**Kick-off: loaded grinder for small pins**

Our customers make stepped steel pins in batches and can't find people to feed their grinders. We'll sell them a small infeed centreless grinder, loaded by a six-axis collaborative arm as part of the cell. Plan on 24 cells a year.

**The work.** The pin is 64 mm long. Its ground body is 44 mm long and 8 mm in diameter, with the last 12 mm reduced to 6 mm behind a 4 mm long cone. The 6 mm shank at the other end isn't ground. Diameters must hold within 5 µm. One filling should give at least 80 pins.

**Wheels.** Customers stock 305 x 102 x 127 mm grinding wheels and 152 x 102 x 63.5 mm regulating wheels, rated at 35 m/s. Mount them to ANSI B7.1 and true them in the machine. The grinding wheel must be usable down to 280 mm.

**The arm.** We build it ourselves, because our process software needs the torque at every joint. It carries 5 kg on an ISO 9409-1-50-4-M6 flange.

**Setting up.** One person must be able to move the loader at least 450 mm sideways by hand. It must come back within 0.5 mm, so that nothing is taught again. People will lean on its front edge; allow 500 N.

**The site.** In working position, with doors shut, the cell fits 2.2 m wide, 1.9 m deep and 2.6 m high. Many customers are on upper floors, so it may weigh 1.7 t at most. Supply is 400 V three-phase, 9 kW. Coolant comes from the customer's own tank at up to 40 l/min.

**Cost and shop.** Build cost should stay under €95,000. We are a precision machine shop that buys its castings. Our surface grinder takes 1,200 x 500 mm, and nobody here scrapes slideways by hand.

## Design

**What the cut asks for**

The grinding wheel gets 5.5 kW at 2,000 rpm. Its rim then runs at π × 0.305 × 2,000 / 60 = 32 m/s, below the wheel's 35. The tangential force is 5,500 / 32 = 172 N. I take the normal force as 2.5 times that, 430 N. These forces are small for the machine's strength, so stiffness and a steady temperature decide the grinder.

**A bed we can't grind ourselves**

The bed must carry both wheel heads on one flat face 770 mm deep, and our surface grinder stops at 500 mm. A cast iron bed would have to go out for grinding. A granite plate arrives lapped within 5 µm, with threaded inserts bonded in. It measures 1,070 x 770 x 203 mm and weighs 432 kg. At 300 mm thick it would add 1.07 × 0.77 × 0.097 × 2,700 = 216 kg and take the cell past 1.7 t.

The plate rests on three pads, so an uneven floor hardly twists it. Below is a welded steel base with a folded 6 mm shell, which holds the spindle motor and the arm's controller. The electrical cabinet hangs on the left wall. Behind the base it would block the service opening.

**Which head moves**

Either head could feed in. I fix the grinding head, because its 44 kg motor can then stay in the base and drive up through a slot in the granite by a flat belt. The lighter regulating head rides on the ram.

- **Work spindle:** two pairs of 50 x 90 mm angular contact bearings. Taken as a plain 50 mm shaft with 120 mm overhang and 153 mm span, it bends about 9 µm at full power. That exceeds the tolerance, so each cycle must spark out; at a tenth of the force 0.9 µm is left.
- **Regulating spindle:** holding the work back takes 172 N × 0.076 m = 13 N m. The 1 kW geared servo gives 24.
- **Ram:** sliding ways would need scraping, so it runs on bought crossed rollers. A 1.3 N m servo on a 5 mm lead gives about 1,400 N against the 430 needed. A glass scale reads the ram itself, so screw errors don't reach the size.

Ram and work rest share a plate that swivels 2 degrees each way about the work. Opposed jack screws set it: a quarter turn moves it 0.375 mm at 546 mm radius, which is 0.03 mm of taper over 44 mm.

**Two diameters in one plunge**

Each wheel needs a band 1 mm proud to grind the small end. A two-axis controlled dresser could cut any profile, but it needs another motor, screw and drive for each wheel. A hardened template with a 1 mm step does it for the price of a milled bar, and cost decides. A stepper carries the diamond across, and a stylus follows the template.

The carbide-tipped blade holds the pin 4 mm above the wheels' axes. Beside the proud bands the blade is cut back 1 mm on each face. The rest slides 15 mm toward the grinding wheel as that wears, which suits a wheel down to 275 mm.

**Where the arm stands**

An arm bolted to the bed would stand in front of the regulating head for good. I put it on a table that slides 520 mm on two profile rails across the front, with a plunger to lock it. The rails' seats lie on a plate of 1,115 x 493 mm, which our grinder just takes.

The table's left front corner lies 260 mm outside the left gusset, so a 500 N lean there puts 500 × 585 / 325 = 900 N on that gusset. Its upper M6 screw then takes 900 × 685 / 105 = 5.9 kN, plus about 1 kN of dead weight. An 8.8 screw is tightened to about 9 kN.

An acetal pallet on the table holds 9 x 10 blanks, shank up. Two grippers on the flange let the arm bring a blank and take away a finished pin in one visit.

**Six joints from three drives**

With the pin between the wheels, its shank lies 560 mm from the first axis in plan. Two 280 mm links and 123 mm from wrist to flange reach 683 mm. I take the 5 kg load 100 mm beyond the flange; link weights are estimates.

- **J2:** 5 × 9.81 × 0.783 = 38 N m, plus about 32 for the links, makes 70. The drive gives 86 rated and 180 peak.
- **J1:** it carries no weight. Bringing the load to 150 deg/s in 0.2 s takes 5 × 0.783² × 13 = 40 N m. Links and rotor may more than double that; the same drive peaks at 180.
- **J3:** about 35 N m against 52.
- **J4:** 5 × 9.81 × 0.25 = 12 N m against the same 52.
- **J5:** 11 N m for the load and about 1 for the wrist, against 16.
- **J6:** 5 N m with the load 100 mm off its axis, against 16.

So three sizes of drive serve twice each. Each has a frameless motor, a strain wave reducer, a crossed roller bearing, a brake and a two-channel torque sensor. The large motor gives 0.75 × 160 × 0.7 = 84 N m, close to its rating.

The links are cored aluminium castings. The upper arm's waist is 82 mm across with 4 mm walls, and 180 N m stresses it to about 10 MPa. Each bend has a slanted opening for the cables; in shoulder, elbow and wrist the neighbour's screws are driven through it too.

**Making two dozen a year**

Die-casting tools wouldn't pay at this volume. Heads, guard, ram bed and arm links are sand-cast with draft and milled where they mate; bearing seats in the heads are ground in one holding. The dressers slide on dovetails of our own, which must be ground too, not scraped; how our grinder reaches the inner flanks has to be worked out. The arm's covers are sintered nylon, which needs no mould. Base, cabinet and panel are laser-cut and folded. Motors, reducers, bearings, ways, switchgear and the panel's die-cast joints are bought.

**Cables, coolant and stopping**

The arm's cables run through its hollow shafts, then through a chain under the table into the base. Coolant runs from gutters and a sump in the granite to a 50 mm drain. The stop buttons cut the arm at once and brake the wheels; the mains contactors drop after 4 s.

**Building and servicing it**

The base comes first, then granite, grinding head and belt. The infeed unit is built on the bench and set on its pivot pin. Dressers, cabinet, table, arm and panel follow. Each joint drive is also a bench unit. The grinding wheel comes off forward with its hub, once three M10 screws, the cover, the work rest's front post and the spindle's front nut are removed and the rest is backed off 1 mm; a puller frees the taper. Knobs would let anyone bare a turning wheel by hand, so screws that need a key hold the cover.

**Check against the brief**

Not yet drawn in the model below: weaker arm brakes, a guided way for the tool's lead, a 230 V feed for the arm's controller, a second fork channel and both channels' rear openings. All of them hold up its release.

- **Pin shape:** met; the 1 mm step takes 2 mm off the diameter.
- **5 µm:** to be tested. The 0.9 µm left after spark-out is the grinding spindle's shaft alone; the give of the bearings and the regulating head, and the drift as the machine warms up, have to be added to it first.
- **80 pins:** there are 90 nests; the arm's reach to those nearest it is to be tested.
- **Wheels:** bores and speed met. Both grinding wheel flanges are 180 mm and relieved round the bore as B7.1 asks. The regulating wheel's 84 mm flanges are relieved too, 1.6 mm deep out to 70 mm, as flat ones would bear right up to the bore. That leaves a clamping face 6.5 mm wide, which is still to be checked against B7.1 before release. If it is too narrow, the flanges must grow, and past 88 mm the diamond's feed must be shortened so that it can't reach them. The guard's strength is to be tested.
- **Down to 280 mm:** met. Rest and ram follow the 12.5 mm of wear, and the loading pose must be shifted with them. The ram has 20 mm for both wheels' wear, so about 7 mm is then left for the regulating wheel's radius. Once the regulating wheel has lost about 14 mm of radius, the gripper comes near its head, and the pose must be taught again.
- **5 kg and flange:** flange met; torque is sufficient on estimated link weights, to be tested.
- **Joint torque:** met, a sensor in each.
- **Moving aside:** met, 520 mm. Play in the lock is about 0.2 mm each way, so the table comes back within 0.4 mm, and 0.5 is allowed.
- **500 N lean:** to be tested. The gusset screw holds, but with the table moved aside part of the load goes into the 4 mm bracket under the cabinet, whose stress must be calculated before release.
- **Size:** met, about 1,970 x 1,690 x 2,280 mm against 2,200 x 1,900 x 2,600.
- **1.7 t:** about 1.5 t estimated, to be weighed.
- **400 V, 9 kW:** the wheels' drives take 400 V, but the arm's controller takes 200 to 240. It needs a phase and neutral, or a transformer, and neither is wired in the model; customers must be asked whether their supply has a neutral. Ratings add up to 8.4 kW, but losses could pass 9 kW if everything ran flat out together; to be measured. From that measurement the inverter gets a cap on the spindle's power that keeps the cell within 9 kW. The ram feeds more slowly before the cap is reached, as the wheel would otherwise bog down in the work; this may lengthen the plunge.
- **40 l/min:** the drain should take 57, to be tested. The feed narrows to 10 mm at the nozzle, where 40 l/min runs at 8.5 m/s; what pressure that asks of the customer's pump is still to be calculated.
- **€95,000:** not costed, and release waits for that sum. Templates, repeated drives, sand patterns and printed covers serve it.

Weak spots remain. The table's carrier shares four screws with the granite, so the arm should stand still during spark-out. The large brakes can hold 1.5 × 160 = 240 N m, more than the sensors' 180, and the smaller ones exceed theirs too, so hard stops need testing. All six joints must get weaker brakes that hold the arm but slip before the sensor is overloaded; their torque has to be worked out with the gears' friction, and the arm will take longer to stop. The tool's lead hangs free and loops under the base, where it can snag. It must run through the chain instead, and needs a way past the connector at the chain's end. The single fork channel can't take a two-fork truck, so lifting still needs a plan. The base must get a second channel, with the cell's centre of gravity between the two, and both must open at the back, as the table keeps a truck's mast off in front; the new channel's place, and the controller's, have to be worked out.

design.py (build123d, millimetres) builds the pieces and their assembly, and ends with product, the parts list, where each made piece names the folder of its shop programs. Part 1 of 7:

FILE: design.py
"""Infeed centerless grinder on a granite bed, loaded by a six-axis collaborative arm on a rolling table."""

import functools
import math
from collections import defaultdict
from contextlib import contextmanager
from types import SimpleNamespace

from build123d import *


X, Y, Z = Vector(1, 0, 0), Vector(0, 1, 0), Vector(0, 0, 1)
ADD, CUT, KEEP = Mode.ADD, Mode.SUBTRACT, Mode.INTERSECT
STANDING = (Align.CENTER, Align.CENTER, Align.MIN)
BOTH = (-1, 1)

# Screws on the spindles, the slides and the arm are set with medium threadlocker.
# Metric screws: coarse pitch, clearance hole, counterbore, cap head's diameter, key size
PITCH = {2: 0.4, 2.5: 0.45, 3: 0.5, 4: 0.7, 5: 0.8, 6: 1, 8: 1.25, 10: 1.5, 12: 1.75, 16: 2}
CLEAR = {2: 2.4, 2.5: 2.9, 3: 3.4, 4: 4.5, 5: 5.5, 6: 6.6, 8: 9, 10: 11, 12: 13.5}
SINK = {2.5: 5.2, 3: 6.2, 4: 8.2, 5: 9.5, 6: 11, 8: 14.5, 10: 17.5, 12: 20}
HEAD = {2: 3.8, 2.5: 4.5, 3: 5.5, 4: 7, 5: 8.5, 6: 10, 8: 13, 10: 16, 12: 18}
KEY = {2: 1.5, 2.5: 2, 3: 2.5, 4: 3, 5: 4, 6: 5, 8: 6, 10: 8, 12: 10}
NUT = {4: (7, 3.2, 2.2), 8: (13, 6.8, 4), 12: (18, 10.8, 6), 16: (24, 14.8, 8)}  # across flats, height, and height of the thin one
WELD_NUT = {4: (9, 3.5), 5: (10, 4), 8: (14, 6.5)}  # DIN 929
RUN = 0.04  # comes off a shaft that slides, turns or is bonded in its bore
SEAT_FIT = 0.02  # the interference of a large bearing's ring or a dowel
RING_FIT = 0.01  # that of a ground shaft in a small ball bearing
PIN_PLAY = 0.03  # of a dowel in the piece that it locates
PILOT_PLAY = 0.02  # of a spigot that centres a gear, or a bearing's ring that slides into its seat

# Materials and finishes
S235, DC01, C45, ALLOY, FREE_STEEL = "mild steel S235", "steel DC01", "steel C45", "alloy steel 42CrMo4", "free-cutting steel 11SMnPb30"
IRON, ALU, CAST_ALU, STAINLESS, TOOL_STEEL = "cast iron", "aluminium 6061-T6", "aluminium A356", "stainless steel 303", "tool steel O1"
LIGHT, GREY, BLACK, WHITE = "#dcdfd9 paint", "#bcc2bb paint", "#1c1c1e paint", "#f5f5f1 paint"
STEEL, BLACKENED, BRIGHT, ZINC, DARK = "steel", "blackened steel", "aluminium", "zinc steel", "#202022 plastic"


# ---------------------------------------------------------------- The parts list

PIECES, MAKERS, THREADS = {}, {}, defaultdict(list)
building = []


def listed(name, entry, maker, *sizes):
    """Enters a piece in the parts list. Its function runs once, and its threads are noted as they are drawn."""
    @functools.cache
    def make():
        building.append(name)
        part = maker(*sizes)
        building.pop()
        return part
    PIECES[name], MAKERS[name] = entry, make
    return make


def shop_entry(name, material, finish, **more):
    return {"folder": name.lower().replace(" ", "_"), "material": material, "finish": finish, **more}


def store_entry(sold_as, material, finish, grams, **more):
    return {"bought": sold_as, "material": material, "finish": finish, "grams": grams, **more}


def made(name, *data, **more):
    return lambda maker: listed(name, shop_entry(name, *data, **more), maker)


def bought(name, *data, **more):
    return lambda maker: listed(name, store_entry(*data, **more), maker)


# ---------------------------------------------------------------- Features, used inside a BuildPart

def on(point, way=Z, x=None):
    """A place at a point, with its z along a direction."""
    way = Vector(way).normalized()
    return Location(Plane(point, x_dir=x or (Y if abs(way.X) > 0.99 else X - way * way.X), z_dir=way))


def polar(radius, angle, z=0):
    return radius * math.cos(math.radians(angle)), radius * math.sin(math.radians(angle)), z


def circle_of(count, diameter, z=0, start=0):
    return [polar(diameter / 2, start + k * 360 / count, z) for k in range(count)]


def grid(xs, ys, zs):
    """All points of a pattern; each coordinate is one value or several."""
    xs, ys, zs = (v if hasattr(v, "__iter__") else [v] for v in (xs, ys, zs))
    return [(x, y, z) for x in xs for y in ys for z in zs]


def pair(half, middle=0):
    return middle - half, middle + half


def shifted(points, by):
    return [tuple(Vector(p) + Vector(by)) for p in points]


def outline(corners, plane=Plane.XY):
    """A sketch through corners (u, v) or (u, v, radius)."""
    with BuildSketch(plane) as sketch:
        with BuildLine():
            spots, ends = [Vector(c[0], c[1]) for c in corners], []
            for k, corner in enumerate(corners):
                here, radius = spots[k], corner[2] if len(corner) > 2 else 0
                back, ahead = (spots[k - 1] - here).normalized(), (spots[(k + 1) % len(spots)] - here).normalized()
                half = math.acos(back.dot(ahead)) / 2
                ends.append((here + back * radius / math.tan(half), here + ahead * radius / math.tan(half)))
                if radius:
                    ThreePointArc(ends[-1][0], here + (back + ahead).normalized() * (radius / math.sin(half) - radius), ends[-1][1])
            for (_, start), (end, _) in zip(ends, ends[1:] + ends[:1]):
                if (end - start).length > 1e-6:
                    Line(start, end)
        make_face()
    return sketch.sketch


def box_corners(us, vs, radius=0):
    return [(us[0], vs[0], radius), (us[1], vs[0], radius), (us[1], vs[1], radius), (us[0], vs[1], radius)]


def prism(corners, axis, span, mode=ADD, draft=0):
    """An outline extruded over a span along "x" (corners are y, z), "y" (x, z) or "z" (x, y); draft narrows it on the way."""
    plane, way = {"x": (Plane.YZ.offset(span[0]), X), "y": (Plane.XZ.offset(-span[0]), Y), "z": (Plane.XY.offset(span[0]), Z)}[axis]
    way = way * math.copysign(1, span[1] - span[0])
    face = outline(corners, plane).face()
    extrude(face if face.normal_at().dot(way) > 0 else -face, abs(span[1] - span[0]), dir=None if draft else way, taper=draft, mode=mode)


def block(xs, ys, zs, mode=ADD, radius=0, axis="z", draft=0):
    """A box; its edges along the axis may be rounded."""
    us, vs, span = {"x": (ys, zs, xs), "y": (xs, zs, ys), "z": (xs, ys, zs)}[axis]
    prism(box_corners(us, vs, radius), axis, span, mode, draft)


def turned(profile, mode=ADD, at=Location()):
    """A profile of (diameter, z) or (diameter, z, radius), revolved about z."""
    section = outline([(p[0] / 2, *p[1:]) for p in profile], Plane(at * Location(Plane.XZ)))
    revolve(section, Axis(at.position, Plane(at).z_dir), mode=mode)


def steps(*lands, edge=0.5, bore=0):
    """The profile of a stepped round: (diameter, from, to) for each land, with a chamfer on both ends and on each rising corner."""
    profile = [(bore, lands[0][1])]
    for k, (d, z0, z1) in enumerate(lands):
        before, after = lands[k - 1][0] if k else bore, lands[k + 1][0] if k + 1 < len(lands) else bore
        profile += [(d - 2 * edge, z0), (d, z0 + edge)] if edge and d - before > 2.5 * edge else [(d, z0)]
        profile += [(d, z1 - edge), (d - 2 * edge, z1)] if edge and d - after > 2.5 * edge else [(d, z1)]
    return profile + [(bore, lands[-1][2])]


def bored(*lands, edge=0.5, at=Location()):
    """A stepped bore, (diameter, from, to) for each land, with a lead-in where it opens."""
    profile = [(0, lands[0][1])]
    for k, (d, z0, z1) in enumerate(lands):
        before, after = lands[k - 1][0] if k else math.inf, lands[k + 1][0] if k + 1 < len(lands) else math.inf
        if d:
            profile += [(d + 2 * edge, z0), (d, z0 + edge)] if edge and before - d > 4 * edge else [(d, z0)]
            profile += [(d, z1 - edge), (d + 2 * edge, z1)] if edge and after - d > 4 * edge else [(d, z1)]
    wide = [land for land in lands if land[0]]
    turned([(0, wide[0][1]), *profile[1:], (0, wide[-1][2])], CUT, at)


def rods(points, way, d, length, mode=ADD):
    with Locations(*[on(p, way) for p in points]):
        Cylinder(d / 2, length, align=STANDING, mode=mode)


def tube(d, bore, zs, mode=ADD):
    turned(box_corners((bore, d), zs), mode)


def drilled(points, way, d, depth):
    rods(points, way, d, depth, CUT)


def thread(d, pitch, start, end, male=True):
    THREADS[building[-1]].append({"male": male, "d": d, "pitch": pitch, "from": [round(v, 3) for v in start], "to": [round(v, 3) for v in end]})


def tapped(points, way, m, depth, through=False, pitch=None):
    """Tapped holes; under a blind thread the core hole goes on for three pitches."""
    pitch, way = pitch or PITCH[m], Vector(way).normalized()
    drilled(points, way, m, depth)
    if not through:
        drilled(points, way, round(m - pitch + 0.01, 1), depth + 3 * pitch)
    for p in points:
        thread(m, pitch, Vector(p), Vector(p) + way * depth, male=False)


def cleared(points, way, m, depth, sunk=0):
    """Clearance holes for screws, counterbored if the heads are sunk."""
    drilled(points, way, CLEAR[m], depth)
    if sunk:
        drilled(points, way, SINK[m], sunk)


def slot(start, end, way, width, depth, mode=CUT):
    along = Vector(end) - Vector(start)
    with BuildSketch(Plane((Vector(start) + Vector(end)) / 2, x_dir=along, z_dir=way)) as sketch:
        SlotCenterToCenter(along.length, width)
    extrude(sketch.sketch, depth, mode=mode)


def centres(d, *ends):
    """60 degree centre holes on the z axis; each end is (z, the way into the piece)."""
    for z, way in ends:
        turned([(0, z), (d, z), (0, z + way * d * math.sin(math.pi / 3))], CUT)


def key_seat(d, middle, key):
    """The ends, width and depth of a shaft's keyway to DIN 6885, on its +x side; key is (width, height, length)."""
    width, height, length = key
    return *grid(d / 2, 0, pair((length - width) / 2, middle)), width, height - 3


def keyway(d, middle, key):
    start, end, width, depth = key_seat(d, middle, key)
    slot(start, end, -X, width, depth)


def arc_slot(radius, angles, width, zs, mode=CUT):
    """A slot round the z axis."""
    with BuildSketch(Plane.XY.offset(zs[0])) as sketch:
        with BuildLine(mode=Mode.PRIVATE) as line:
            CenterArc((0, 0), radius, angles[0], angles[1] - angles[0])
        SlotArc(line.edge(), width)
    extrude(sketch.sketch, zs[1] - zs[0], dir=Z, mode=mode)


def flange(start, end, out, up, height, t, r, angle=90):
    """Bends a flange up from a sheet's edge, given on the inner face. A square flange's height counts from the outer face."""
    start, end, leg = Vector(start), Vector(end), height - r - t
    turn = lambda radius, a, on_by=0: Vector(0, r) + Vector(polar(radius, a - 90)) + Vector(polar(on_by, a))
    with BuildSketch(Plane(start, x_dir=out, z_dir=out.cross(up))) as section:
        with BuildLine():
            ThreePointArc(turn(r, 0), turn(r, angle / 2), turn(r, angle))
            Polyline(turn(r, angle), turn(r, angle, leg), turn(r + t, angle, leg), turn(r + t, angle))
            ThreePointArc(turn(r + t, angle), turn(r + t, angle / 2), turn(r + t, 0))
            Line(turn(r + t, 0), turn(r, 0))
        make_face()
    extrude(section.sketch, (end - start).length, dir=(end - start).normalized())


def pan(us, vs, depth, t, r, origin=(0, 0, 0), u=X, v=Y, up=Z, sides="lrbt"):
    """A sheet tray: outer sizes along u and v, its outer face at the origin, flanges on the sides named (left, right, bottom, top)."""
    inset = lambda side: (r + t) * (side in sides)
    relief = lambda side: 0.5 * (side in sides)
    u0, u1, v0, v1 = us[0] + inset("l"), us[1] - inset("r"), vs[0] + inset("b"), vs[1] - inset("t")
    spot = lambda a, b: Vector(origin) + u * a + v * b + up * t
    extrude(outline(box_corners((u0, u1), (v0, v1)), Plane(origin, x_dir=u, z_dir=u.cross(v))), t, dir=up)
    for side, a, out in (("l", u0, -u), ("r", u1, u)):
        if side in sides:
            flange(spot(a, v0 + relief("b")), spot(a, v1 - relief("t")), out, up, depth, t, r)
    for side, b, out in (("b", v0, -v), ("t", v1, v)):
        if side in sides:
            flange(spot(u0 + relief("l"), b), spot(u1 - relief("r"), b), out, up, depth, t, r)


# ---------------------------------------------------------------- Standard parts

def cap_screw(m, length):
    with BuildPart() as screw:
        turned(steps((m, -length, 0), (HEAD[m], 0, m), edge=0)[:-2] + [(HEAD[m], 0.9 * m), (HEAD[m] - 0.2 * m, m), (0, m)])
        with BuildSketch(Plane.XY.offset(m)):
            RegularPolygon(KEY[m] / 2, 6, major_radius=False)
        extrude(amount=-0.55 * m, mode=CUT)
    return screw.part


def button_screw(m, length):
    with BuildPart() as screw:
        turned([(0, -length), (m, -length), (m, 0), (1.8 * m, 0), (1.8 * m, 0.1 * m), (1.4 * m, 0.38 * m), (0.8 * m, 0.55 * m), (0, 0.55 * m)])
        with BuildSketch(Plane.XY.offset(0.55 * m)):
            RegularPolygon(0.3 * m, 6, major_radius=False)
        extrude(amount=-0.35 * m, mode=CUT)
    return screw.part


def set_screw(m, length):
    with BuildPart() as screw:
        turned([(0, -length), (0.75 * m, -length), (m, 0.125 * m - length), (m, 0), (0, 0)])
        with BuildSketch():
            RegularPolygon(m / 4, 6, major_radius=False)
        extrude(amount=-0.45 * m, mode=CUT)
    return screw.part


def hex_nut(m, flats, height):
    with BuildPart() as nut:
        with BuildSketch():
            RegularPolygon(flats / 2, 6, major_radius=False)
            Circle(m / 2, mode=CUT)
        extrude(amount=height)
    return nut.part


def threaded_nut(m, pitch, flats, height):
    with BuildPart() as nut:
        add(hex_nut(m, flats, height))
        thread(m, pitch, (0, 0, 0), (0, 0, height), male=False)
    return nut.part


def plain_rod(d, length):
    with BuildPart() as rod:
        turned(steps((d, -length, 0)))
    return rod.part


def o_ring(bore, cord):
    with BuildPart() as ring:
        Torus((bore + cord) / 2, cord / 2)
    return ring.part


def plain_ring(d, bore, width):
    with BuildPart() as ring:
        turned(steps((d, 0, width), edge=min(0.3, (d - bore) / 8), bore=bore))
    return ring.part


def lock_nut(m, pitch, d, width):
    with BuildPart() as nut:
        turned(steps((d - 0.12 * d, 0, 2), (d, 2, width), bore=m))
        with PolarLocations(d / 2, 4):
            Box(4, 5, 3 * width, mode=CUT)
        thread(m, pitch, (0, 0, 0), (0, 0, width), male=False)
    return nut.part


def parallel_key(width, height, length):
    with BuildPart() as key:
        slot(((width - length) / 2, 0, 0), ((length - width) / 2, 0, 0), Z, width, height, ADD)
    return key.part


def standard(name, entry, maker, *sizes):
    """Lists a standard part at its first use, and gives its name."""
    if name not in PIECES:
        listed(name, entry, maker, *sizes)
    return name


def ring_grams(d, bore, width, density=7.8):
    return round(math.pi / 4000 * (d * d - bore * bore) * width * density, 1)


# ---------------------------------------------------------------- Places, bodies and the order of assembly

PLACES, BODIES = defaultdict(list), defaultdict(list, frame=[])
JOINS, JOINTS, STOPS, COUPLES, DRIVES, FOLLOWERS, SPRINGS, SLINGS, CABLES = ([] for _ in range(9))
benches = [[]]
WORLD = Location()


def spot(frame, point=(0, 0, 0)):
    return [round(v, 3) for v in (frame * Pos(*point)).position]


def heading(frame, way):
    return [round(v, 6) for v in (frame * Pos(*way)).position - frame.position]


def copy_of(name, at, body):
    PLACES[name].append(at)
    BODIES[body].append(f"{name}-{len(PLACES[name])}")
    return BODIES[body][-1]


def step(names, frame, way, travel, **how):
    benches[-1].append({"put": names, **({"from": heading(frame, way), "travel": travel} if benches[-1] and way else {}), **how})


def put(name, frame, body, way=Z, travel=80, at=WORLD, **how):
    """Places one copy in a frame; it comes from a direction of that frame."""
    step([copy := copy_of(name, frame * at, body)], frame, way, travel, **how)
    return copy


def put_each(name, frame, body, ats, way=Z, travel=80):
    step(names := [copy_of(name, frame * at, body) for at in ats], frame, way, travel)
    return names


def put_unit(frame, way, travel, *parts):
    """The parts (name, body, place) of one bought unit, which go in together."""
    step(names := [copy_of(name, frame * at, body) for name, body, at in parts], frame, way, travel)
    return names


@contextmanager
def aside(name, frame=WORLD, way=Z, travel=300, **how):
    """What is built on a bench of its own and then goes in as one."""
    benches.append([])
    yield
    built = benches.pop()
    benches[-1].append({"group": name, "steps": built})
    step(["@" + name], frame, way, travel, **how)


def screws(m, length, frame, body, points, way, kind="cap", travel=None):
    """Screws whose heads bear at the points and whose shanks point along the way."""
    norm, maker = {"cap": ("ISO4762", cap_screw), "button": ("ISO7380", button_screw), "set": ("ISO4026", set_screw)}[kind]
    name = standard(f"{kind.capitalize()} screw M{m}x{length}", {"bought": f"{norm} M{m}x{length}"}, maker, m, length)
    return put_each(name, frame, body, [on(p, -Vector(way)) for p in points], -Vector(way), travel or length + 2)


def nuts(m, frame, body, points, way, travel, thin=False):
    """Nuts that bear at the points and stand along the way."""
    flats, *heights = NUT[m]
    name = standard(f"{'Thin nut' if thin else 'Nut'} M{m}", {"bought": f"ISO{4035 if thin else 4032} M{m}"}, hex_nut, m, flats, heights[thin])
    return put_each(name, frame, body, [on(p, way) for p in points], way, travel)


def fine_nut(m):
    """A thin nut with a pitch of 1."""
    return standard(f"Thin nut M{m}x1", {"bought": f"ISO4035 M{m}x1"}, hex_nut, m, NUT[m][0], NUT[m][2])


def weld_nuts(m, sheet, frame, body, points, way):
    """On a sheet that is too thin for a thread, before it is painted."""
    name = standard(f"Weld nut M{m}", store_entry(f"hexagon weld nut DIN 929 M{m}", "steel", STEEL, m * m / 12), threaded_nut, m, PITCH[m], *WELD_NUT[m])
    for nut in put_each(name, frame, body, [on(p, way) for p in points], way, 5):
        join("weld", nut, sheet)


def bearing(kind, bore, d, width, frame, z, inner_body, outer_body, way, travel):
    """A rolling bearing from z to z + width; gives its inner and outer ring."""
    split, parts = (d + bore) / 2, []
    for ring, body, big, small in (("inner", inner_body, split - 0.4, bore), ("outer", outer_body, d, split + 0.4)):
        entry = store_entry(f"{kind} {bore} x {d} x {width}", "bearing steel", STEEL, ring_grams(big, small, width, 5.5))
        parts.append((standard(f"Bearing {bore}x{d} {ring} ring", entry, plain_ring, big, small, width), body, Pos(0, 0, z)))
    return put_unit(frame, way, travel, *parts)


def lip_seal(bore, d, width):
    """Its jacket is tight in the seat, and its lip on the shaft."""
    return standard(f"Lip seal {bore}x{d}", store_entry(f"shaft seal {bore} x {d} x {width}", "rubber NBR", "black rubber", ring_grams(d, bore, width, 1)), plain_ring, d + 0.2, bore - 0.6, width)


def shaft_nut(m, pitch, d, width):
    return standard(f"Lock nut M{m}", store_entry(f"precision lock nut M{m}x{pitch}", "steel", BLACKENED, ring_grams(d, m, width)), lock_nut, m, pitch, d, width)


def shaft_key(width, height, length):
    return standard(f"Key {width}x{length}", store_entry(f"parallel key {width} x {height} x {length}", "steel", STEEL, round(width * height * length / 130)), parallel_key, width, height, length)


def dowel(d, length):
    return standard(f"Dowel {d}x{length}", {"bought": f"ISO2338 {d}x{length}"}, plain_ring, d, 0, length)


def join(how, first, *others):
    JOINS.extend([first, other, how] for other in others)


def jack_screw(name, m, length, frame, body, tip, way, turns, reach):
    """A set screw that pushes along the way, with its tip a reach from the thread's mouth; gives the joint's value with the screw backed off by the turns."""
    screws(m, length, frame, name, [Vector(tip) - way * length], way, "set")
    joint(name, "screw", body, name, frame, -way, (0, 360 * math.ceil(reach / PITCH[m] + 0.5)), tuple(tip), pitch=PITCH[m], comes_out=True)
    return {name: 360 * turns}


def joint(name, kind, fixed, moving, frame, axis, span=None, point=(0, 0, 0), **more):
    JOINTS.append({"name": name, "type": kind, "on": fixed, "moves": moving, "at": spot(frame, point), "axis": heading(frame, axis), **({"range": list(span)} if span else {}), **more})


def stops(name, span, low, high=None):
    STOPS.extend({"joint": name, "at": at, "between": list(between)} for at, between in zip(span, (low, high or low)))


def drive(name, by, rated, peak, speed, brake=False):
    DRIVES.append({"joint": name, "by": list(by), "rated": rated, "peak": peak, "speed": speed, "brake": brake})


def copies(name):
    return [at * MAKERS[name]() for at in PLACES[name]]


# ================================================================ Base and granite bed

BASE_W, BASE_D, BASE_LOW, BASE_TOP = 1036, 750, 18, 627
SHELL_T, SHELL_R, FLOOR_T, DECK_T = 6, 8, 10, 12
FLOOR_TOP, DECK_LOW = BASE_LOW + FLOOR_T, BASE_TOP - DECK_T
POCKET_X, POCKET_Z = (160, 300), (42, 96)
PAD_T, GRANITE_T, GRANITE_W, GRANITE_Y = 6, 203, 1070, (-20, 750)
BED_LOW = BASE_TOP + PAD_T
BED_TOP = BED_LOW + GRANITE_T
RIM_T, RIM_Z, RIM_SCREW_Z = 10, (802, 840), 819
RIM_SCREWS_X, RIM_SCREWS_Y = range(155, 1031, 175), (30, 365, 700)
CHANNEL_X, CHANNEL_END, CHANNEL_FLOOR = (176, 252), 375, BED_TOP - 45
GUTTER_INSET, GUTTER_W, GUTTER_DEPTH = 28, 32, 30
SUMP = ((CHANNEL_X[0], 310), (215, CHANNEL_END))  # under the work wheel
DRAIN, DRAIN_D, DRAIN_WALL, DRAIN_LOW, DRAIN_HOSE = (214, 75), 50, 2, 560, 60  # it takes 57 l/min before the channel is full

WORK_X, WHEEL_Y, SPINDLE_Z = 205, 300, 1015  # the middle of the work wheel
WORK_D, REG_D, WHEEL_W, WHEEL_GAP = 305, 152, 102, 11.5
REG_X = WORK_X + WORK_D / 2 + WHEEL_GAP + REG_D / 2
PIN_D, PIN_RISE = 8, 4  # the work, and how far its axis lies above the wheels'
WORK_END, SMALL_END, WORK_STEP, WORK_RAMP = -5, 12, 1, 4  # the work's small end: its face, its length, how much less its radius is, and the cone behind it
BAND = (WORK_END - SMALL_END, WORK_END)  # where both wheels stand proud by that step
WORK_AT = (WORK_X + (WORK_D + PIN_D) / 2, WHEEL_Y, SPINDLE_Z + PIN_RISE)
PIVOT_X = WORK_AT[0]
BELT_SLOT = (pair(80, WORK_X), (632, 698))
MOTOR_PLATE_Z, MOTOR_PLATE_T, MOTOR_HEIGHT, MOTOR_SHOULDER = 120, 12, 132, 610  # IEC 132 B3
MOTOR_Z = MOTOR_PLATE_Z + MOTOR_PLATE_T + MOTOR_HEIGHT

FEET = grid((55, BASE_W - 55), (55, BASE_D - 55), BASE_LOW)
PADS = [(90, 150, DECK_LOW), (90, 560, DECK_LOW), (900, 365, DECK_LOW)]  # three-point support
JACKS = grid(pair(125, WORK_X), (330, 570), BASE_LOW)
MOTOR_FEET = grid(pair(108, WORK_X), pair(70, MOTOR_SHOULDER - 159), MOTOR_PLATE_Z + MOTOR_PLATE_T)
CONTROLLER = (680, 400, FLOOR_TOP)
CONTROLLER_SCREWS = grid(pair(215), pair(150), 0)
SERVICE_SCREWS = grid((30, BASE_W / 2, BASE_W - 30), BASE_D, (55, 585))
SKIRT_SCREWS_Y, SKIRT_SCREWS_Z = (35, BASE_D - 35), (150, 350, 550)
CARRIER_BARS_X, CARRIER_SCREWS_Z = (-230, 100, 430, 750), (512, 592)
WALL_JOINT = (1106, 130, 400)
WALL_HOLE = (BASE_W, WALL_JOINT[1], 355)  # for the panel's cables
WALL_SCREWS = grid(BASE_W, pair(25, WALL_JOINT[1]), (325, 385))
SWITCH_HOLE, LOOM_HOLE, FLOOR_HOLE, COOLANT_WAY = (985, 0, 275), (0, 375, 520), (803, 120), (360, 715)
LOOM_D, BASE_EARTH, BULKHEAD = 110, (950, 660, FLOOR_TOP), SHELL_T + 6
CARRIER_NUTS, SKIRT_NUTS = grid(CARRIER_BARS_X[1:], SHELL_T, CARRIER_SCREWS_Z), grid(SHELL_T, SKIRT_SCREWS_Y, SKIRT_SCREWS_Z)
MAINS_AT, COOLANT_AT, DRAIN_AT = (660, 400), (690, 200), (140, 150)  # on the right wall
BULKHEAD_M, DRAIN_M = 25, 63
HEADSTOCK_SCREWS = grid(pair(104), (125, 265), BED_TOP - SPINDLE_Z)  # from the middle of the work wheel
BELT_COVER_SCREWS = grid(pair(70, WORK_X), 735, BED_TOP)
SWIVEL_CLAMPS = [(875, 115, BED_TOP), (875, 2 * WHEEL_Y - 115, BED_TOP)]
PIVOT_D, HOLD_DOWN = 16, (373, WHEEL_Y + 100, BED_TOP)  # a screw holds the swivel plate down beside its pivot


@made("Base shell", S235, GREY)
def make_base_shell():
    with BuildPart() as shell:
        pan((0, BASE_W), (BASE_LOW, BASE_TOP), BASE_D, SHELL_T, SHELL_R, u=X, v=Z, up=Y, sides="lr")
        block(POCKET_X, (0, SHELL_T), POCKET_Z, CUT, 8, "y")
        drilled([SWITCH_HOLE], Y, 24, SHELL_T)
        drilled([LOOM_HOLE], X, LOOM_D, SHELL_T)
        drilled([WALL_HOLE], -X, 24, SHELL_T)
        cleared(CARRIER_NUTS, -Y, 8, SHELL_T)
        cleared(SKIRT_NUTS, -X, 8, SHELL_T)
        cleared(WALL_SCREWS, -X, 8, SHELL_T)
        drilled([(BASE_W, *at) for at in (MAINS_AT, COOLANT_AT)], -X, BULKHEAD_M + 0.5, SHELL_T)
        drilled([(BASE_W, *DRAIN_AT)], -X, DRAIN_M + 0.5, SHELL_T)
    return shell.part


def inner_plate(zs):
    """A plate that fits inside the shell and against its back."""
    left, right, rear = SHELL_T, BASE_W - SHELL_T, BASE_D - SHELL_T
    prism([(left, SHELL_T, SHELL_R + 1), (right, SHELL_T, SHELL_R + 1), (right, rear), (left, rear)], "z", zs)


@made("Base floor", S235, GREY)
def make_base_floor():
    with BuildPart() as floor:
        inner_plate((BASE_LOW, FLOOR_TOP))
        tapped(FEET, Z, 16, FLOOR_T, True)
        tapped(JACKS, Z, 12, FLOOR_T, True)
        drilled([(*FLOOR_HOLE, BASE_LOW)], Z, 24, FLOOR_T)
        tapped(shifted(CONTROLLER_SCREWS, CONTROLLER), -Z, 6, FLOOR_T, True)
    return floor.part


@made("Base deck", S235, GREY)
def make_base_deck():
    with BuildPart() as deck:
        inner_plate((DECK_LOW, BASE_TOP))
        block(*BELT_SLOT, (DECK_LOW, BASE_TOP), CUT, 10)
        drilled(PADS, Z, 14, DECK_T)
        drilled([(*COOLANT_WAY, DECK_LOW)], Z, 30, DECK_T)
        drilled([(*DRAIN, DECK_LOW)], Z, DRAIN_D + 10, DECK_T)
    return deck.part


@made("Base back", S235, GREY)
def make_base_back():
    with BuildPart() as back:
        block((SHELL_T, BASE_W - SHELL_T), (BASE_D - SHELL_T, BASE_D), (BASE_LOW, BASE_TOP))
        block((45, BASE_W - 45), (BASE_D - SHELL_T, BASE_D), (70, 570), CUT, 20, "y")
        tapped(SERVICE_SCREWS, -Y, 6, SHELL_T, True)
    return back.part


@made("Service cover", DC01, GREY)
def make_service_cover():
    with BuildPart() as cover:
        block((18, BASE_W - 18), (BASE_D, BASE_D + 2), (43, 597), radius=6, axis="y")
        cleared(SERVICE_SCREWS, Y, 6, 2)
        with BuildSketch(Plane.XZ.offset(-BASE_D)):
            with Locations((WORK_X, 300), (CONTROLLER[0], 300)), GridLocations(1, 24, 1, 8):
                SlotOverall(200, 8)
        extrude(amount=-2, mode=CUT)
    return cover.part


@made("Fork channel", S235, "#5c615e paint")
def make_fork_channel():
    with BuildPart() as channel:
        top = POCKET_Z[1] + 4
        pan((POCKET_X[0] - 4, POCKET_X[1] + 4), (SHELL_T, BASE_D - SHELL_T), top - FLOOR_TOP, 3, 3, (0, 0, top), up=-Z, sides="lr")
    return channel.part


@bought("Levelling foot", "levelling foot M16 x 40, base 60, 800 kg", "steel", ZINC, 210)
def make_levelling_foot():
    with BuildPart() as foot:
        turned([(0, 0), (60, 0), (60, 3), (30, 4), (16, 4), (16, 50), (0, 50)])
        with BuildSketch(Plane.XY.offset(4)):
            RegularPolygon(12, 6, major_radius=False)
        extrude(amount=5)
        thread(16, 2, (0, 0, 50), (0, 0, 9))
    return foot.part


@bought("Bed pad", "machine mounting pad 100 x 6, bore 14", "rubber NBR", "black rubber", 60)
def make_bed_pad():
    return plain_ring(100, 14, PAD_T)


@bought("Granite bed", "granite surface plate 1070 x 770 x 203, lapped flat within 5 um, with bonded inserts", "granite", "#5a5b58 paint", 432000)
def make_granite_bed():
    with BuildPart() as bed:
        prism([(0, BED_LOW), (GRANITE_W - 24, BED_LOW), (GRANITE_W, BED_LOW + 24), (GRANITE_W, BED_TOP), (0, BED_TOP)], "y", GRANITE_Y)
        left, right, front, rear = GUTTER_INSET, GRANITE_W - GUTTER_INSET, GRANITE_Y[0] + GUTTER_INSET, GRANITE_Y[1] - GUTTER_INSET
        for xs, ys in (((left, left + GUTTER_W), (front, rear)), ((left, right), (front, front + GUTTER_W)), ((right - GUTTER_W, right), (front, rear))):
            block(xs, ys, (BED_TOP - GUTTER_DEPTH, BED_TOP), CUT, 10)
        for xs, ys in ((CHANNEL_X, (front, CHANNEL_END)), SUMP):
            block(xs, ys, (CHANNEL_FLOOR, BED_TOP), CUT, 10)
        block(*BELT_SLOT, (BED_LOW, BED_TOP), CUT, 10)
        drilled([(*COOLANT_WAY, BED_LOW)], Z, 20, GRANITE_T)
        drilled([(*DRAIN, BED_LOW)], Z, DRAIN_D + 0.2, GRANITE_T)
        tapped([HOLD_DOWN], -Z, 10, 25)
        drilled([(PIVOT_X, WHEEL_Y, BED_TOP)], -Z, PIVOT_D + RUN, 20)
        tapped(shifted(PADS, (0, 0, BED_LOW - DECK_LOW)), Z, 12, 30)
        tapped(shifted(HEADSTOCK_SCREWS, (WORK_X, WHEEL_Y, SPINDLE_Z)) + SWIVEL_CLAMPS, -Z, 12, 30)
        tapped(BELT_COVER_SCREWS, -Z, 6, 16)
        for y, way in zip(GRANITE_Y, (Y, -Y)):
            tapped(grid(RIM_SCREWS_X, y, RIM_SCREW_Z), way, 6, 18)
        for x, way in ((0, X), (GRANITE_W, -X)):
            tapped(grid(x, RIM_SCREWS_Y, RIM_SCREW_Z), way, 6, 18)
    return bed.part


@made("Long rim", S235, BLACK)
def make_long_rim():
    with BuildPart() as rim:
        block((-RIM_T, GRANITE_W + RIM_T), (0, RIM_T), RIM_Z)
        cleared(grid(RIM_SCREWS_X, 0, RIM_SCREW_Z), Y, 6, RIM_T)
    return rim.part


@made("Side rim", S235, BLACK)
def make_side_rim():
    with BuildPart() as rim:
        block((0, RIM_T), GRANITE_Y, RIM_Z)
        cleared(grid(0, RIM_SCREWS_Y, RIM_SCREW_Z), X, 6, RIM_T)
    return rim.part


SCREEN_T, KERB = 5, 6


@made("Belt kerb", "stainless steel 304", STEEL)
def make_belt_kerb():
    """Stands higher than the rim, so that no coolant runs down the belt's slot."""
    with BuildPart() as kerb:
        block(*[(low - KERB, high + KERB) for low, high in BELT_SLOT], (BED_TOP, BED_TOP + KERB), radius=10 + KERB)
        block(*BELT_SLOT, (BED_TOP, BED_TOP + KERB), CUT, 10)
    return kerb.part


@bought("Hose bush", "sealing bush for a hose of 14 in a hole of 20", "rubber NBR", "black rubber", 8)
def make_hose_bush():
    with BuildPart() as bush:
        turned(steps((21.6, -15, 0), (30, 0, 8), bore=14))
    return bush.part


@made("Drain pipe", "stainless steel 304", STEEL)
def make_drain_pipe():
    with BuildPart() as pipe:
        tube(DRAIN_D, DRAIN_D - 2 * DRAIN_WALL, (DRAIN_LOW, CHANNEL_FLOOR))
    return pipe.part


@bought("Drain cuff", "hose cuff for a pipe of 50, with worm-drive clip", "rubber NBR", "black rubber", 110)
def make_drain_cuff():
    with BuildPart() as cuff:
        turned(steps((DRAIN_HOSE + 6, DRAIN_LOW - 10, DRAIN_LOW + 38)))
        bored((DRAIN_D - 2 * DRAIN_WALL, DRAIN_LOW - 10, DRAIN_LOW), (DRAIN_D - 0.4, DRAIN_LOW, DRAIN_LOW + 38))
    return cuff.part


@made("Splash screen", "acrylic", "#8a6436 plastic")
def make_splash_screen():
    with BuildPart() as screen:
        block((0, 400), (0, SCREEN_T), (RIM_Z[0], 1135), radius=8, axis="y")
        cleared(grid(RIM_SCREWS_X[:2], 0, RIM_SCREW_Z), Y, 6, SCREEN_T)
    return screen.part


@made("Motor plate", S235, GREY)
def make_motor_plate():
    with BuildPart() as plate:
        block(pair(148, WORK_X), (305, 595), (MOTOR_PLATE_Z, MOTOR_PLATE_Z + MOTOR_PLATE_T), radius=15)
        drilled(shifted(JACKS, (0, 0, MOTOR_PLATE_Z - BASE_LOW)), Z, 14, MOTOR_PLATE_T)
        tapped(MOTOR_FEET, -Z, 10, MOTOR_PLATE_T, True)
    return plate.part


SPINDLE_MOTOR = "IEC foot motor 132S B3, 5.5 kW, 1450 rpm, 400 V"
MOTOR_SHAFT, MOTOR_FOOT_T, DRIVE_KEY = 38, 16, (10, 8, 50)


@bought("Spindle motor", SPINDLE_MOTOR, "aluminium and steel", "#4d6273 paint", 44000)
def make_spindle_motor():
    """Along y from the shaft's shoulder."""
    with BuildPart() as motor:
        turned([(0, -385), (200, -385), (250, -355), (250, -285), (196, -285), (196, -20), (110, 0), (MOTOR_SHAFT + 1, 0), (MOTOR_SHAFT + 1, -40), (0, -40)], at=on((0, 0, 0), Y))
        block(pair(128), (-255, -63), (-MOTOR_HEIGHT, MOTOR_FOOT_T - MOTOR_HEIGHT))
        block(pair(60), (-255, -63), (MOTOR_FOOT_T - MOTOR_HEIGHT, -60))
        block(pair(60), (-200, -80), (80, 188), radius=10)
        for angle in (30, 45, 135, 150, 165, 15, 195, 345):  # cooling fins
            with Locations(Rot(0, -angle, 0) * Pos(98, -150, 0)):
                Box(8, 250, 4)
        drilled(shifted(MOTOR_FEET, (-WORK_X, -MOTOR_SHOULDER, -MOTOR_Z)), Z, 12, MOTOR_FOOT_T)
    return motor.part


@bought("Spindle motor shaft", SPINDLE_MOTOR, "steel", STEEL, 1030)
def make_spindle_motor_shaft():
    with BuildPart() as shaft:
        turned(steps((MOTOR_SHAFT, -39.5, 80), edge=1))
        keyway(MOTOR_SHAFT, 45, DRIVE_KEY)
    return shaft.part


@bought("Arm controller", "robot controller with six servo amplifiers, 200 to 240 V, 1 kW", "steel", "#3a3c3f paint", 20000)
def make_arm_controller():
    with BuildPart() as case:
        block(pair(205), pair(185), (0, 277), radius=6)
        block(pair(228), pair(170), (0, 3))
        cleared(CONTROLLER_SCREWS, Z, 6, 3)
    return case.part


def make_bulkhead(m, bore):
    with BuildPart() as fitting:
        turned(steps((m, -BULKHEAD, 0), (m + 3, 0, 25), edge=1, bore=bore))
        with BuildSketch():
            RegularPolygon((m + 7) / 2, 6, major_radius=False)
            Circle(bore / 2 + 2, mode=CUT)
        extrude(amount=6)
        thread(m, 1.5, (0, 0, -BULKHEAD), (0, 0, 0))
    return fitting.part


listed("Mains inlet", store_entry("bulkhead mains connector M25 x 1.5, five poles, 400 V 32 A, keyed", "brass", "nickel", 80), make_bulkhead, BULKHEAD_M, 16)
listed("Hose union", store_entry("bulkhead hose union M25 x 1.5", "brass", "nickel", 80), make_bulkhead, BULKHEAD_M, 16)
listed("Bulkhead nut", store_entry("lock nut M25 x 1.5", "brass", "nickel", 12), threaded_nut, BULKHEAD_M, 1.5, BULKHEAD_M + 7, 5)
listed("Drain union", store_entry("bulkhead hose union M63 x 1.5, bore 50", "brass", "nickel", 420), make_bulkhead, DRAIN_M, DRAIN_D)
listed("Drain nut", store_entry("lock nut M63 x 1.5", "brass", "nickel", 48), threaded_nut, DRAIN_M, 1.5, DRAIN_M + 7, 5)


@bought("Earth stud", "weld-on earth stud M6 with nut, toothed washer and ring terminal", "steel", "copper", 6)
def make_earth_stud():
    with BuildPart() as stud:
        turned(steps((12, 0, 6), (6, 6, 9)))
    return stud.part


def grommet_profile(hole, wall, bore):
    return [(bore, 3), (hole + 8, 3), (hole + 8, 0), (hole, 0), (hole, -wall), (hole + 1.2, -wall), (hole - 2, -wall - 3), (bore, -wall - 3)]


def make_grommet(hole, wall):
    with BuildPart() as grommet:
        turned(grommet_profile(hole, wall, hole - 5))
    return grommet.part


def make_cable_entry(name, hole, wall):
    """A membrane that is pierced for each cable, and seals and grips it."""
    with BuildPart() as entry:
        turned(grommet_profile(hole, wall, 0))
        for lead in CABLES:
            points = [Vector(spot(PLACES[name][0].inverse(), p)) for _, p, _ in lead["through"]]
            for a, b in zip(points, points[1:]):
                if a.Z * b.Z < 0 and (at := a + (b - a) * (a.Z / (a.Z - b.Z))).length < hole / 2:
                    drilled([at + Z * 3], -Z, lead["d"], wall + 6)
    return entry.part


def put_cable_entry(name, sheet, point, out, hole, wall):
    listed(name, store_entry(f"snap-in membrane cable entry for a hole of {hole} in a wall of {wall}", "rubber EPDM", "black rubber", hole * hole // 130), make_cable_entry, name, hole, wall)
    join("snap", sheet, put(name, on(point, out), "frame", Z, wall + 5))


def put_grommet(sheet, point, out, hole, wall):
    """In a cable's hole, from the side that the sheet's outer face looks to."""
    name = standard(f"Grommet {hole}x{wall}", store_entry(f"snap-in grommet for a hole of {hole} in a wall of {wall}", "rubber EPDM", "black rubber", hole // 5), make_grommet, hole, wall)
    join("snap", sheet, put(name, on(point, out), "frame", Z, wall + 5))


def put_base():
    floor = put("Base floor", WORLD, "frame")
    channel = put("Fork channel", WORLD, "frame")
    join("weld", put("Earth stud", WORLD, "frame", Z, 10, Pos(*BASE_EARTH)), floor)
    with aside("shell", WORLD, Z, 100):
        shell = put("Base shell", WORLD, "frame")
        weld_nuts(8, shell, WORLD, "frame", CARRIER_NUTS, Y)
        weld_nuts(8, shell, WORLD, "frame", SKIRT_NUTS, X)
    back = put("Base back", WORLD, "frame", Y, 20)
    deck = put("Base deck", WORLD, "frame", Z, 30)
    join("weld", floor, channel, shell, back)  # MIG fillets, stress-relieved as one
    join("weld", shell, back, deck)
    join("weld", deck, back)
    put_grommet(shell, SWITCH_HOLE, -Y, 24, SHELL_T)
    put_grommet(shell, WALL_HOLE, X, 24, SHELL_T)
    put_cable_entry("Base entry", shell, LOOM_HOLE, -X, LOOM_D, SHELL_T)
    put_cable_entry("Floor entry", floor, (*FLOOR_HOLE, FLOOR_TOP), Z, 24, FLOOR_T)
    put("Mains inlet", WORLD, "frame", X, 15, on((BASE_W, *MAINS_AT), X))
    put("Hose union", WORLD, "frame", X, 15, on((BASE_W, *COOLANT_AT), X))
    put_each("Bulkhead nut", WORLD, "frame", [on((BASE_W - SHELL_T, *at), -X) for at in (MAINS_AT, COOLANT_AT)], -X, 10)
    put("Drain union", WORLD, "frame", X, 15, on((BASE_W, *DRAIN_AT), X))
    put("Drain nut", WORLD, "frame", -X, 10, on((BASE_W - SHELL_T, *DRAIN_AT), -X))
    with aside("feet", WORLD, -Z, 50):
        put_each("Levelling foot", WORLD, "frame", [Pos(x, y, 0) for x, y, _ in FEET])
        nuts(16, WORLD, "frame", shifted(FEET, (0, 0, -NUT[16][2])), Z, 45, thin=True)
    put_each("Bed pad", WORLD, "frame", [Pos(x, y, BASE_TOP) for x, y, _ in PADS], Z, 10)
    bed = put("Granite bed", WORLD, "frame", Z, 20)
    screws(12, 40, WORLD, "frame", PADS, Z, travel=150)
    pipe = put("Drain pipe", WORLD, "frame", Z, 290, Pos(*DRAIN))
    join("glue", bed, pipe)  # epoxy
    join("clamp", put("Drain cuff", WORLD, "frame", -Z, 45, Pos(*DRAIN)), pipe)

    jack = standard("Jack stud", {"bought": "ROD M12x140"}, plain_rod, 12, 140)
    put_each(jack, WORLD, "frame", [Pos(x, y, z + 140) for x, y, z in JACKS], Z, 15)
    for level in (FLOOR_TOP, MOTOR_PLATE_Z - NUT[12][1]):  # the first nuts lock the studs, and the others set the belt's tension
        nuts(12, WORLD, "frame", [(x, y, level) for x, y, _ in JACKS], Z, 135)
    with aside("spindle motor", path=[[0, 0, 42], [0, 600, 0]], way=None):
        put("Motor plate", WORLD, "frame")
        place = Pos(WORK_X, MOTOR_SHOULDER, MOTOR_Z)
        motor = put_unit(place, Z, 20, ("Spindle motor", "frame", WORLD), ("Spindle motor shaft", "motor shaft", on((0, 0, 0), Y)))
        screws(10, 30, WORLD, "frame", shifted(MOTOR_FEET, (0, 0, MOTOR_FOOT_T)), -Z)
    nuts(12, WORLD, "frame", [(x, y, MOTOR_PLATE_Z + MOTOR_PLATE_T) for x, y, _ in JACKS], Z, 30)
    put("Arm controller", WORLD, "frame", None, at=Pos(*CONTROLLER), path=[[0, 0, 55], [0, 600, 0]])
    screws(6, 12, Pos(*CONTROLLER), "frame", shifted(CONTROLLER_SCREWS, (0, 0, 3)), -Z, travel=70)

    for x, face, way in ((-RIM_T, -RIM_T, X), (GRANITE_W, GRANITE_W + RIM_T, -X)):
        join("glue", bed, put("Side rim", WORLD, "frame", -way, 20, Pos(x, 0, 0)))  # all four rims are bedded on sealant, their butts too
        screws(6, 25, WORLD, "frame", grid(face, RIM_SCREWS_Y, RIM_SCREW_Z), way, "button")
    join("glue", bed, put(dowel(PIVOT_D, 30), WORLD, "frame", Z, 25, Pos(PIVOT_X, WHEEL_Y, BED_TOP - 20)), put("Belt kerb", WORLD, "frame", Z, 10))  # epoxy
    join("press", bed, put("Hose bush", WORLD, "frame", Z, 20, Pos(*COOLANT_WAY, BED_TOP)))
    join("glue", bed, put("Long rim", WORLD, "frame", -Y, 20, Pos(0, GRANITE_Y[0] - RIM_T, 0)))
    screws(6, 25, WORLD, "frame", grid(RIM_SCREWS_X[4:], GRANITE_Y[0] - RIM_T, RIM_SCREW_Z), Y, "button")
    join("glue", bed, put("Long rim", WORLD, "frame", Y, 20, Pos(0, GRANITE_Y[1], 0)))
    screws(6, 25, WORLD, "frame", grid(RIM_SCREWS_X[2:], GRANITE_Y[1] + RIM_T, RIM_SCREW_Z), -Y, "button")
    return motor


def close_base():
    put("Service cover", WORLD, "frame", Y, 20)
    screws(6, 10, WORLD, "frame", shifted(SERVICE_SCREWS, (0, 2, 0)), -Y, "button")
    put("Splash screen", WORLD, "frame", Y, 20, Pos(0, GRANITE_Y[1] + RIM_T, 0))
    screws(6, 25, WORLD, "frame", grid(RIM_SCREWS_X[:2], GRANITE_Y[1] + RIM_T + SCREEN_T, RIM_SCREW_Z), -Y, "button")


# ================================================================ Wheel head
# Its pieces are measured from the middle of the work wheel; the round ones lie along their own z, which points to the rear.

WHEEL_HEAD = Pos(WORK_X, WHEEL_Y, SPINDLE_Z)
BACKWARD = on((0, 0, 0), Y)
DRAFT, STOCK = 1.2, 3  # of the sand castings
HALF_WHEEL = WHEEL_W / 2
HEAD_Y, HEAD_FOOT = (92, 300), 28
HEAD_LEDGE = (93, BED_TOP - SPINDLE_Z + HEAD_FOOT - 2)
SPINDLE_BEARING = (50, 90, 20)  # 7210
BEARING_ROWS = (100, 120, 253, 273)
SPACER_SPAN = (BEARING_ROWS[1] + 20, BEARING_ROWS[2])
CAP_D, CAP_T, CAP_PCD, CAP_SPIGOT = 128, 12, 110, BEARING_ROWS[0] - HEAD_Y[0]
REAR_CAP_Y = BEARING_ROWS[3] + SPINDLE_BEARING[2] + CAP_SPIGOT  # 1 off the headstock, so that its screws clamp the outer rings
SPINDLE_SEAL, SEAL_COLLAR = (70, 85, 8), (72, BEARING_ROWS[0] - 2)  # DIN 3760
SPINDLE_NUT_Z, SEAL_LAND = (BEARING_ROWS[3] + SPINDLE_BEARING[2], 324), (295, 314)  # the rear seal runs on the bearings' nut
TAIL_THREAD, TAIL_D, NUT_END_D, NUT_FLATS, NUT_FLATS_Z, NUT_LOCK_Z = (48, 1.5), 45, 64, 60, 316, 320
TAPER, NOSE_THREAD = ((38, -60), (48, 40)), (30, 1.5)  # 1:10
HUB_BORE, FLANGE_D, FLANGE_PCD, HUB_NOSE, PULLER_PCD = 127, 180, 94, 70, 54
WHEEL_PLAY, PILOT_L, HUB_BODY = 0.1, 15, 112  # hub and flange each centre one end of the wheel's bore
WHEEL_PILOT, HUB_SHOULDER = HUB_BORE - WHEEL_PLAY, PILOT_L + 2 - WHEEL_W / 2
UNDERCUT_D, UNDERCUT = 140, 1.6  # neither clamp face bears within 6.5 of the wheel's bore, ANSI B7.1
RACE_D, RACE_LIP, RACE_FLOOR, FLANGE_FACE = 158, 150, -63, -71  # the ring groove of the balance weights
PULLEY_D, PULLEY_Y, PULLEY_KEY_Z, BELT_W, BELT_T = 125, (325, 340, 390), 355, 40, 3
CROWN_R, RIM_EDGE, PULLEY_SCREW_Z = 750, 0.5, sum(PULLEY_Y[:2]) / 2  # a crown 0.4 high on a rim of 50, ISO 22
GUARD_Y, GUARD_INSIDE, COVER_FRONT, GUARD_TOP = (-78, HEAD_Y[0]), 78, -102, 190
GUARD_R, GUARD_ROOM = 180, 161
COVER_SCREWS = [(-91, GUARD_Y[0], 166), (104, GUARD_Y[0], 166), (-91, GUARD_Y[0], -153)]  # they need a key, so that nobody bares a turning wheel by hand
GUARD_SCREWS = grid(pair(72), GUARD_INSIDE, (-75, 45))
DRESSER_FEET = grid(-101, pair(42), 0)  # from a dresser's quill
TRAVERSE = 61
LAMP_SCREWS = grid(-112, pair(11, -55), 165)

LAMP_PAD = ((-130, LAMP_SCREWS[0][0]), (GUARD_Y[0] - 12, -30), (150, 210))
BAR_SLOT = (*grid(-8, (GUARD_Y[0] - 21, TRAVERSE + 1), GUARD_TOP), 38, 40)  # the dresser's bar and nozzle reach through it
NOZZLE_SCREWS = grid((82, 104), 80, GUARD_TOP)
NOZZLE_INLET, NOZZLE_BRANCH = grid(142, 88, (GUARD_TOP - 8, 160))
VALVE_AT, VALVE_SCREWS = (84, GUARD_Y[1], NOZZLE_BRANCH[2]), grid(pair(26), 0, 0)  # on the guard's back
VALVE_INLET, VALVE_OUTLETS, VALVE_PLUG = (20, 22, 0), grid(-13, 32, pair(8)), (8, 62, 0)


def headstock_body():
    with BuildPart() as body:
        low, foot = BED_TOP - SPINDLE_Z - STOCK - 2, BED_TOP - SPINDLE_Z + HEAD_FOOT + 2
        corners = [(-119, low, 5), (119, low, 5), (119, foot, 4), (84, foot, 8), (84, 92, 36), (-84, 92, 36), (-84, foot, 8), (-119, foot, 4)]
        for end in (HEAD_Y[0] - STOCK, HEAD_Y[1] + STOCK):
            prism(corners, "y", (sum(HEAD_Y) / 2, end), draft=DRAFT)
    return body.part


def headstock_cores():
    """One core for the spindle's bore and one for the arch under it, each with a print at both ends."""
    with BuildPart() as cores:
        front, middle, rear = HEAD_Y[0] - STOCK, sum(HEAD_Y) / 2, HEAD_Y[1] + STOCK
        turned([(0, front - 30), (78, front - 30), (84, front), (85, front + 55), (98, front + 66), (98, rear - 66), (85, rear - 55), (84, rear), (78, rear + 30), (0, rear + 30)], at=BACKWARD)
        for end in (front - 30, rear + 30):
            block(pair(52), (middle, end), (-150, -82), radius=25, axis="y", draft=DRAFT)
    return cores.part


@made("Headstock", IRON, LIGHT)
def make_headstock():
    with BuildPart() as head:
        add(headstock_body())
        add(headstock_cores(), mode=CUT)
        block(pair(200), HEAD_Y, (BED_TOP - SPINDLE_Z, 200), KEEP)
        bored((SPINDLE_BEARING[1], *HEAD_Y), at=BACKWARD)
        for side in BOTH:  # ledges for the screws' heads
            block(sorted((HEAD_LEDGE[0] * side, 150 * side)), HEAD_Y, pair(10, HEAD_LEDGE[1] + 10), CUT)
        cleared(HEADSTOCK_SCREWS, Z, 12, HEAD_FOOT)
        for y, way in zip(HEAD_Y, (Y, -Y)):
            tapped([spot(BACKWARD, p) for p in circle_of(4, CAP_PCD, y)], way, 6, 14)
        tapped(shifted(GUARD_SCREWS, (0, HEAD_Y[0] - GUARD_INSIDE, 0)), Y, 10, 20)
    return head.part


@made("Work spindle", ALLOY, STEEL)
def make_work_spindle():
    with BuildPart() as spindle:
        (d0, z0), (d1, z1) = TAPER
        journal, first, last, m = SPINDLE_BEARING[0], BEARING_ROWS[0], BEARING_ROWS[3] + 20, NOSE_THREAD[0]
        collar, (front, rear), tail = SPINDLE_SEAL[0], SEAL_COLLAR, TAIL_THREAD[0]
        turned([(0, -86), (m - 3, -86), (m, -84.5), (m, -66), (m - 2.4, -66), (m - 2.4, z0), (d0, z0), (d1, z1), (d1, front), (collar - 4, front), (collar, front + 3), (collar, rear),
                (60, rear), (60, first), (journal, first), (journal, last - 4), (45.6, last - 4), (45.6, last), (tail, last), (tail, last + 18), (TAIL_D, last + 19.5), (TAIL_D, PULLEY_Y[0]),
                (MOTOR_SHAFT, PULLEY_Y[0]), (MOTOR_SHAFT, PULLEY_Y[2] - 1), (MOTOR_SHAFT - 2, PULLEY_Y[2]), (0, PULLEY_Y[2])])
        centres(6, (-86, 1), (PULLEY_Y[2], -1))
        keyway(MOTOR_SHAFT, PULLEY_KEY_Z, DRIVE_KEY)
        thread(m, -NOSE_THREAD[1], (0, 0, -86), (0, 0, -66))  # left-hand, so that the cut tightens the nut
        thread(*TAIL_THREAD, (0, 0, last + 18), (0, 0, last))
    return spindle.part


@made("Spindle nut", ALLOY, STEEL)
def make_spindle_nut():
    """Clamps the inner rings. The rear seal slides up its cone onto a ground land, and a set screw locks it."""
    with BuildPart() as nut:
        (face, end), (low, high), land, m = SPINDLE_NUT_Z, SEAL_LAND, SPINDLE_SEAL[0], TAIL_THREAD[0]
        turned([(m, face), (60, face), (60, low), (land, low), (land, high), (NUT_END_D, NUT_FLATS_Z), (NUT_END_D, end - 0.5), (NUT_END_D - 1, end), (m, end)])
        for side in BOTH:
            block(sorted((NUT_FLATS / 2 * side, land * side)), pair(land), (NUT_FLATS_Z, end), CUT)
        tapped([(0, NUT_END_D / 2, NUT_LOCK_Z)], -Y, 5, 9, True)
        thread(*TAIL_THREAD, (0, 0, face), (0, 0, end), male=False)
    return nut.part


@made("Inner spacer", C45, STEEL)
def make_inner_spacer():
    """Both spacers are ground together to one length within 0.002, so that the matched bearings keep their own preload."""
    with BuildPart() as spacer:
        turned(steps((60, *SPACER_SPAN), bore=SPINDLE_BEARING[0] + 0.3))
    return spacer.part


@made("Outer spacer", C45, STEEL)
def make_outer_spacer():
    with BuildPart() as spacer:
        turned(steps((SPINDLE_BEARING[1] - 0.2, *SPACER_SPAN), bore=79))
    return spacer.part


@made("Spindle cap", C45, BLACKENED)
def make_spindle_cap():
    """Clamps the outer rings, and carries a lip seal with a grease groove behind it."""
    with BuildPart() as cap:
        collar, seal_d, seal_w = SPINDLE_SEAL
        turned(steps((CAP_D, -CAP_T, 0), (SPINDLE_BEARING[1] - RUN, 0, CAP_SPIGOT)))
        bored((seal_d, -CAP_T, seal_w - CAP_T), (collar + 1, seal_w - CAP_T, CAP_SPIGOT - 2), (79, CAP_SPIGOT - 2, CAP_SPIGOT))
        tube(collar + 5, 0, (-1, 2), CUT)
        cleared(circle_of(4, CAP_PCD, -CAP_T), Z, 6, CAP_T, 6.5)
    return cap.part


def taper_d(z):
    (d0, z0), (d1, z1) = TAPER
    return d0 + (d1 - d0) * (z - z0) / (z1 - z0)


def wheel_hub_blank():
    with BuildPart() as hub:
        rear, pilot = HALF_WHEEL + 15, HALF_WHEEL - PILOT_L
        turned(steps((HUB_NOSE - WHEEL_PLAY, RACE_FLOOR, HUB_SHOULDER), (HUB_BODY, HUB_SHOULDER, pilot), (WHEEL_PILOT, pilot, HALF_WHEEL), (FLANGE_D, HALF_WHEEL, rear), edge=1))
        turned([(0, RACE_FLOOR), (taper_d(RACE_FLOOR), RACE_FLOOR), TAPER[1], (50, TAPER[1][1] + 2), (50, rear), (0, rear)], CUT)
    return hub.part


@made("Wheel hub", C45, STEEL)
def make_wheel_hub():
    with BuildPart() as hub:
        add(wheel_hub_blank())
        tube(UNDERCUT_D, WHEEL_PILOT, (HALF_WHEEL, HALF_WHEEL + UNDERCUT), CUT)
        tapped(circle_of(6, FLANGE_PCD, HUB_SHOULDER), Z, 8, 23)
        tapped(circle_of(3, PULLER_PCD, RACE_FLOOR), Z, 8, 12)  # for the puller that draws it off the taper
    return hub.part
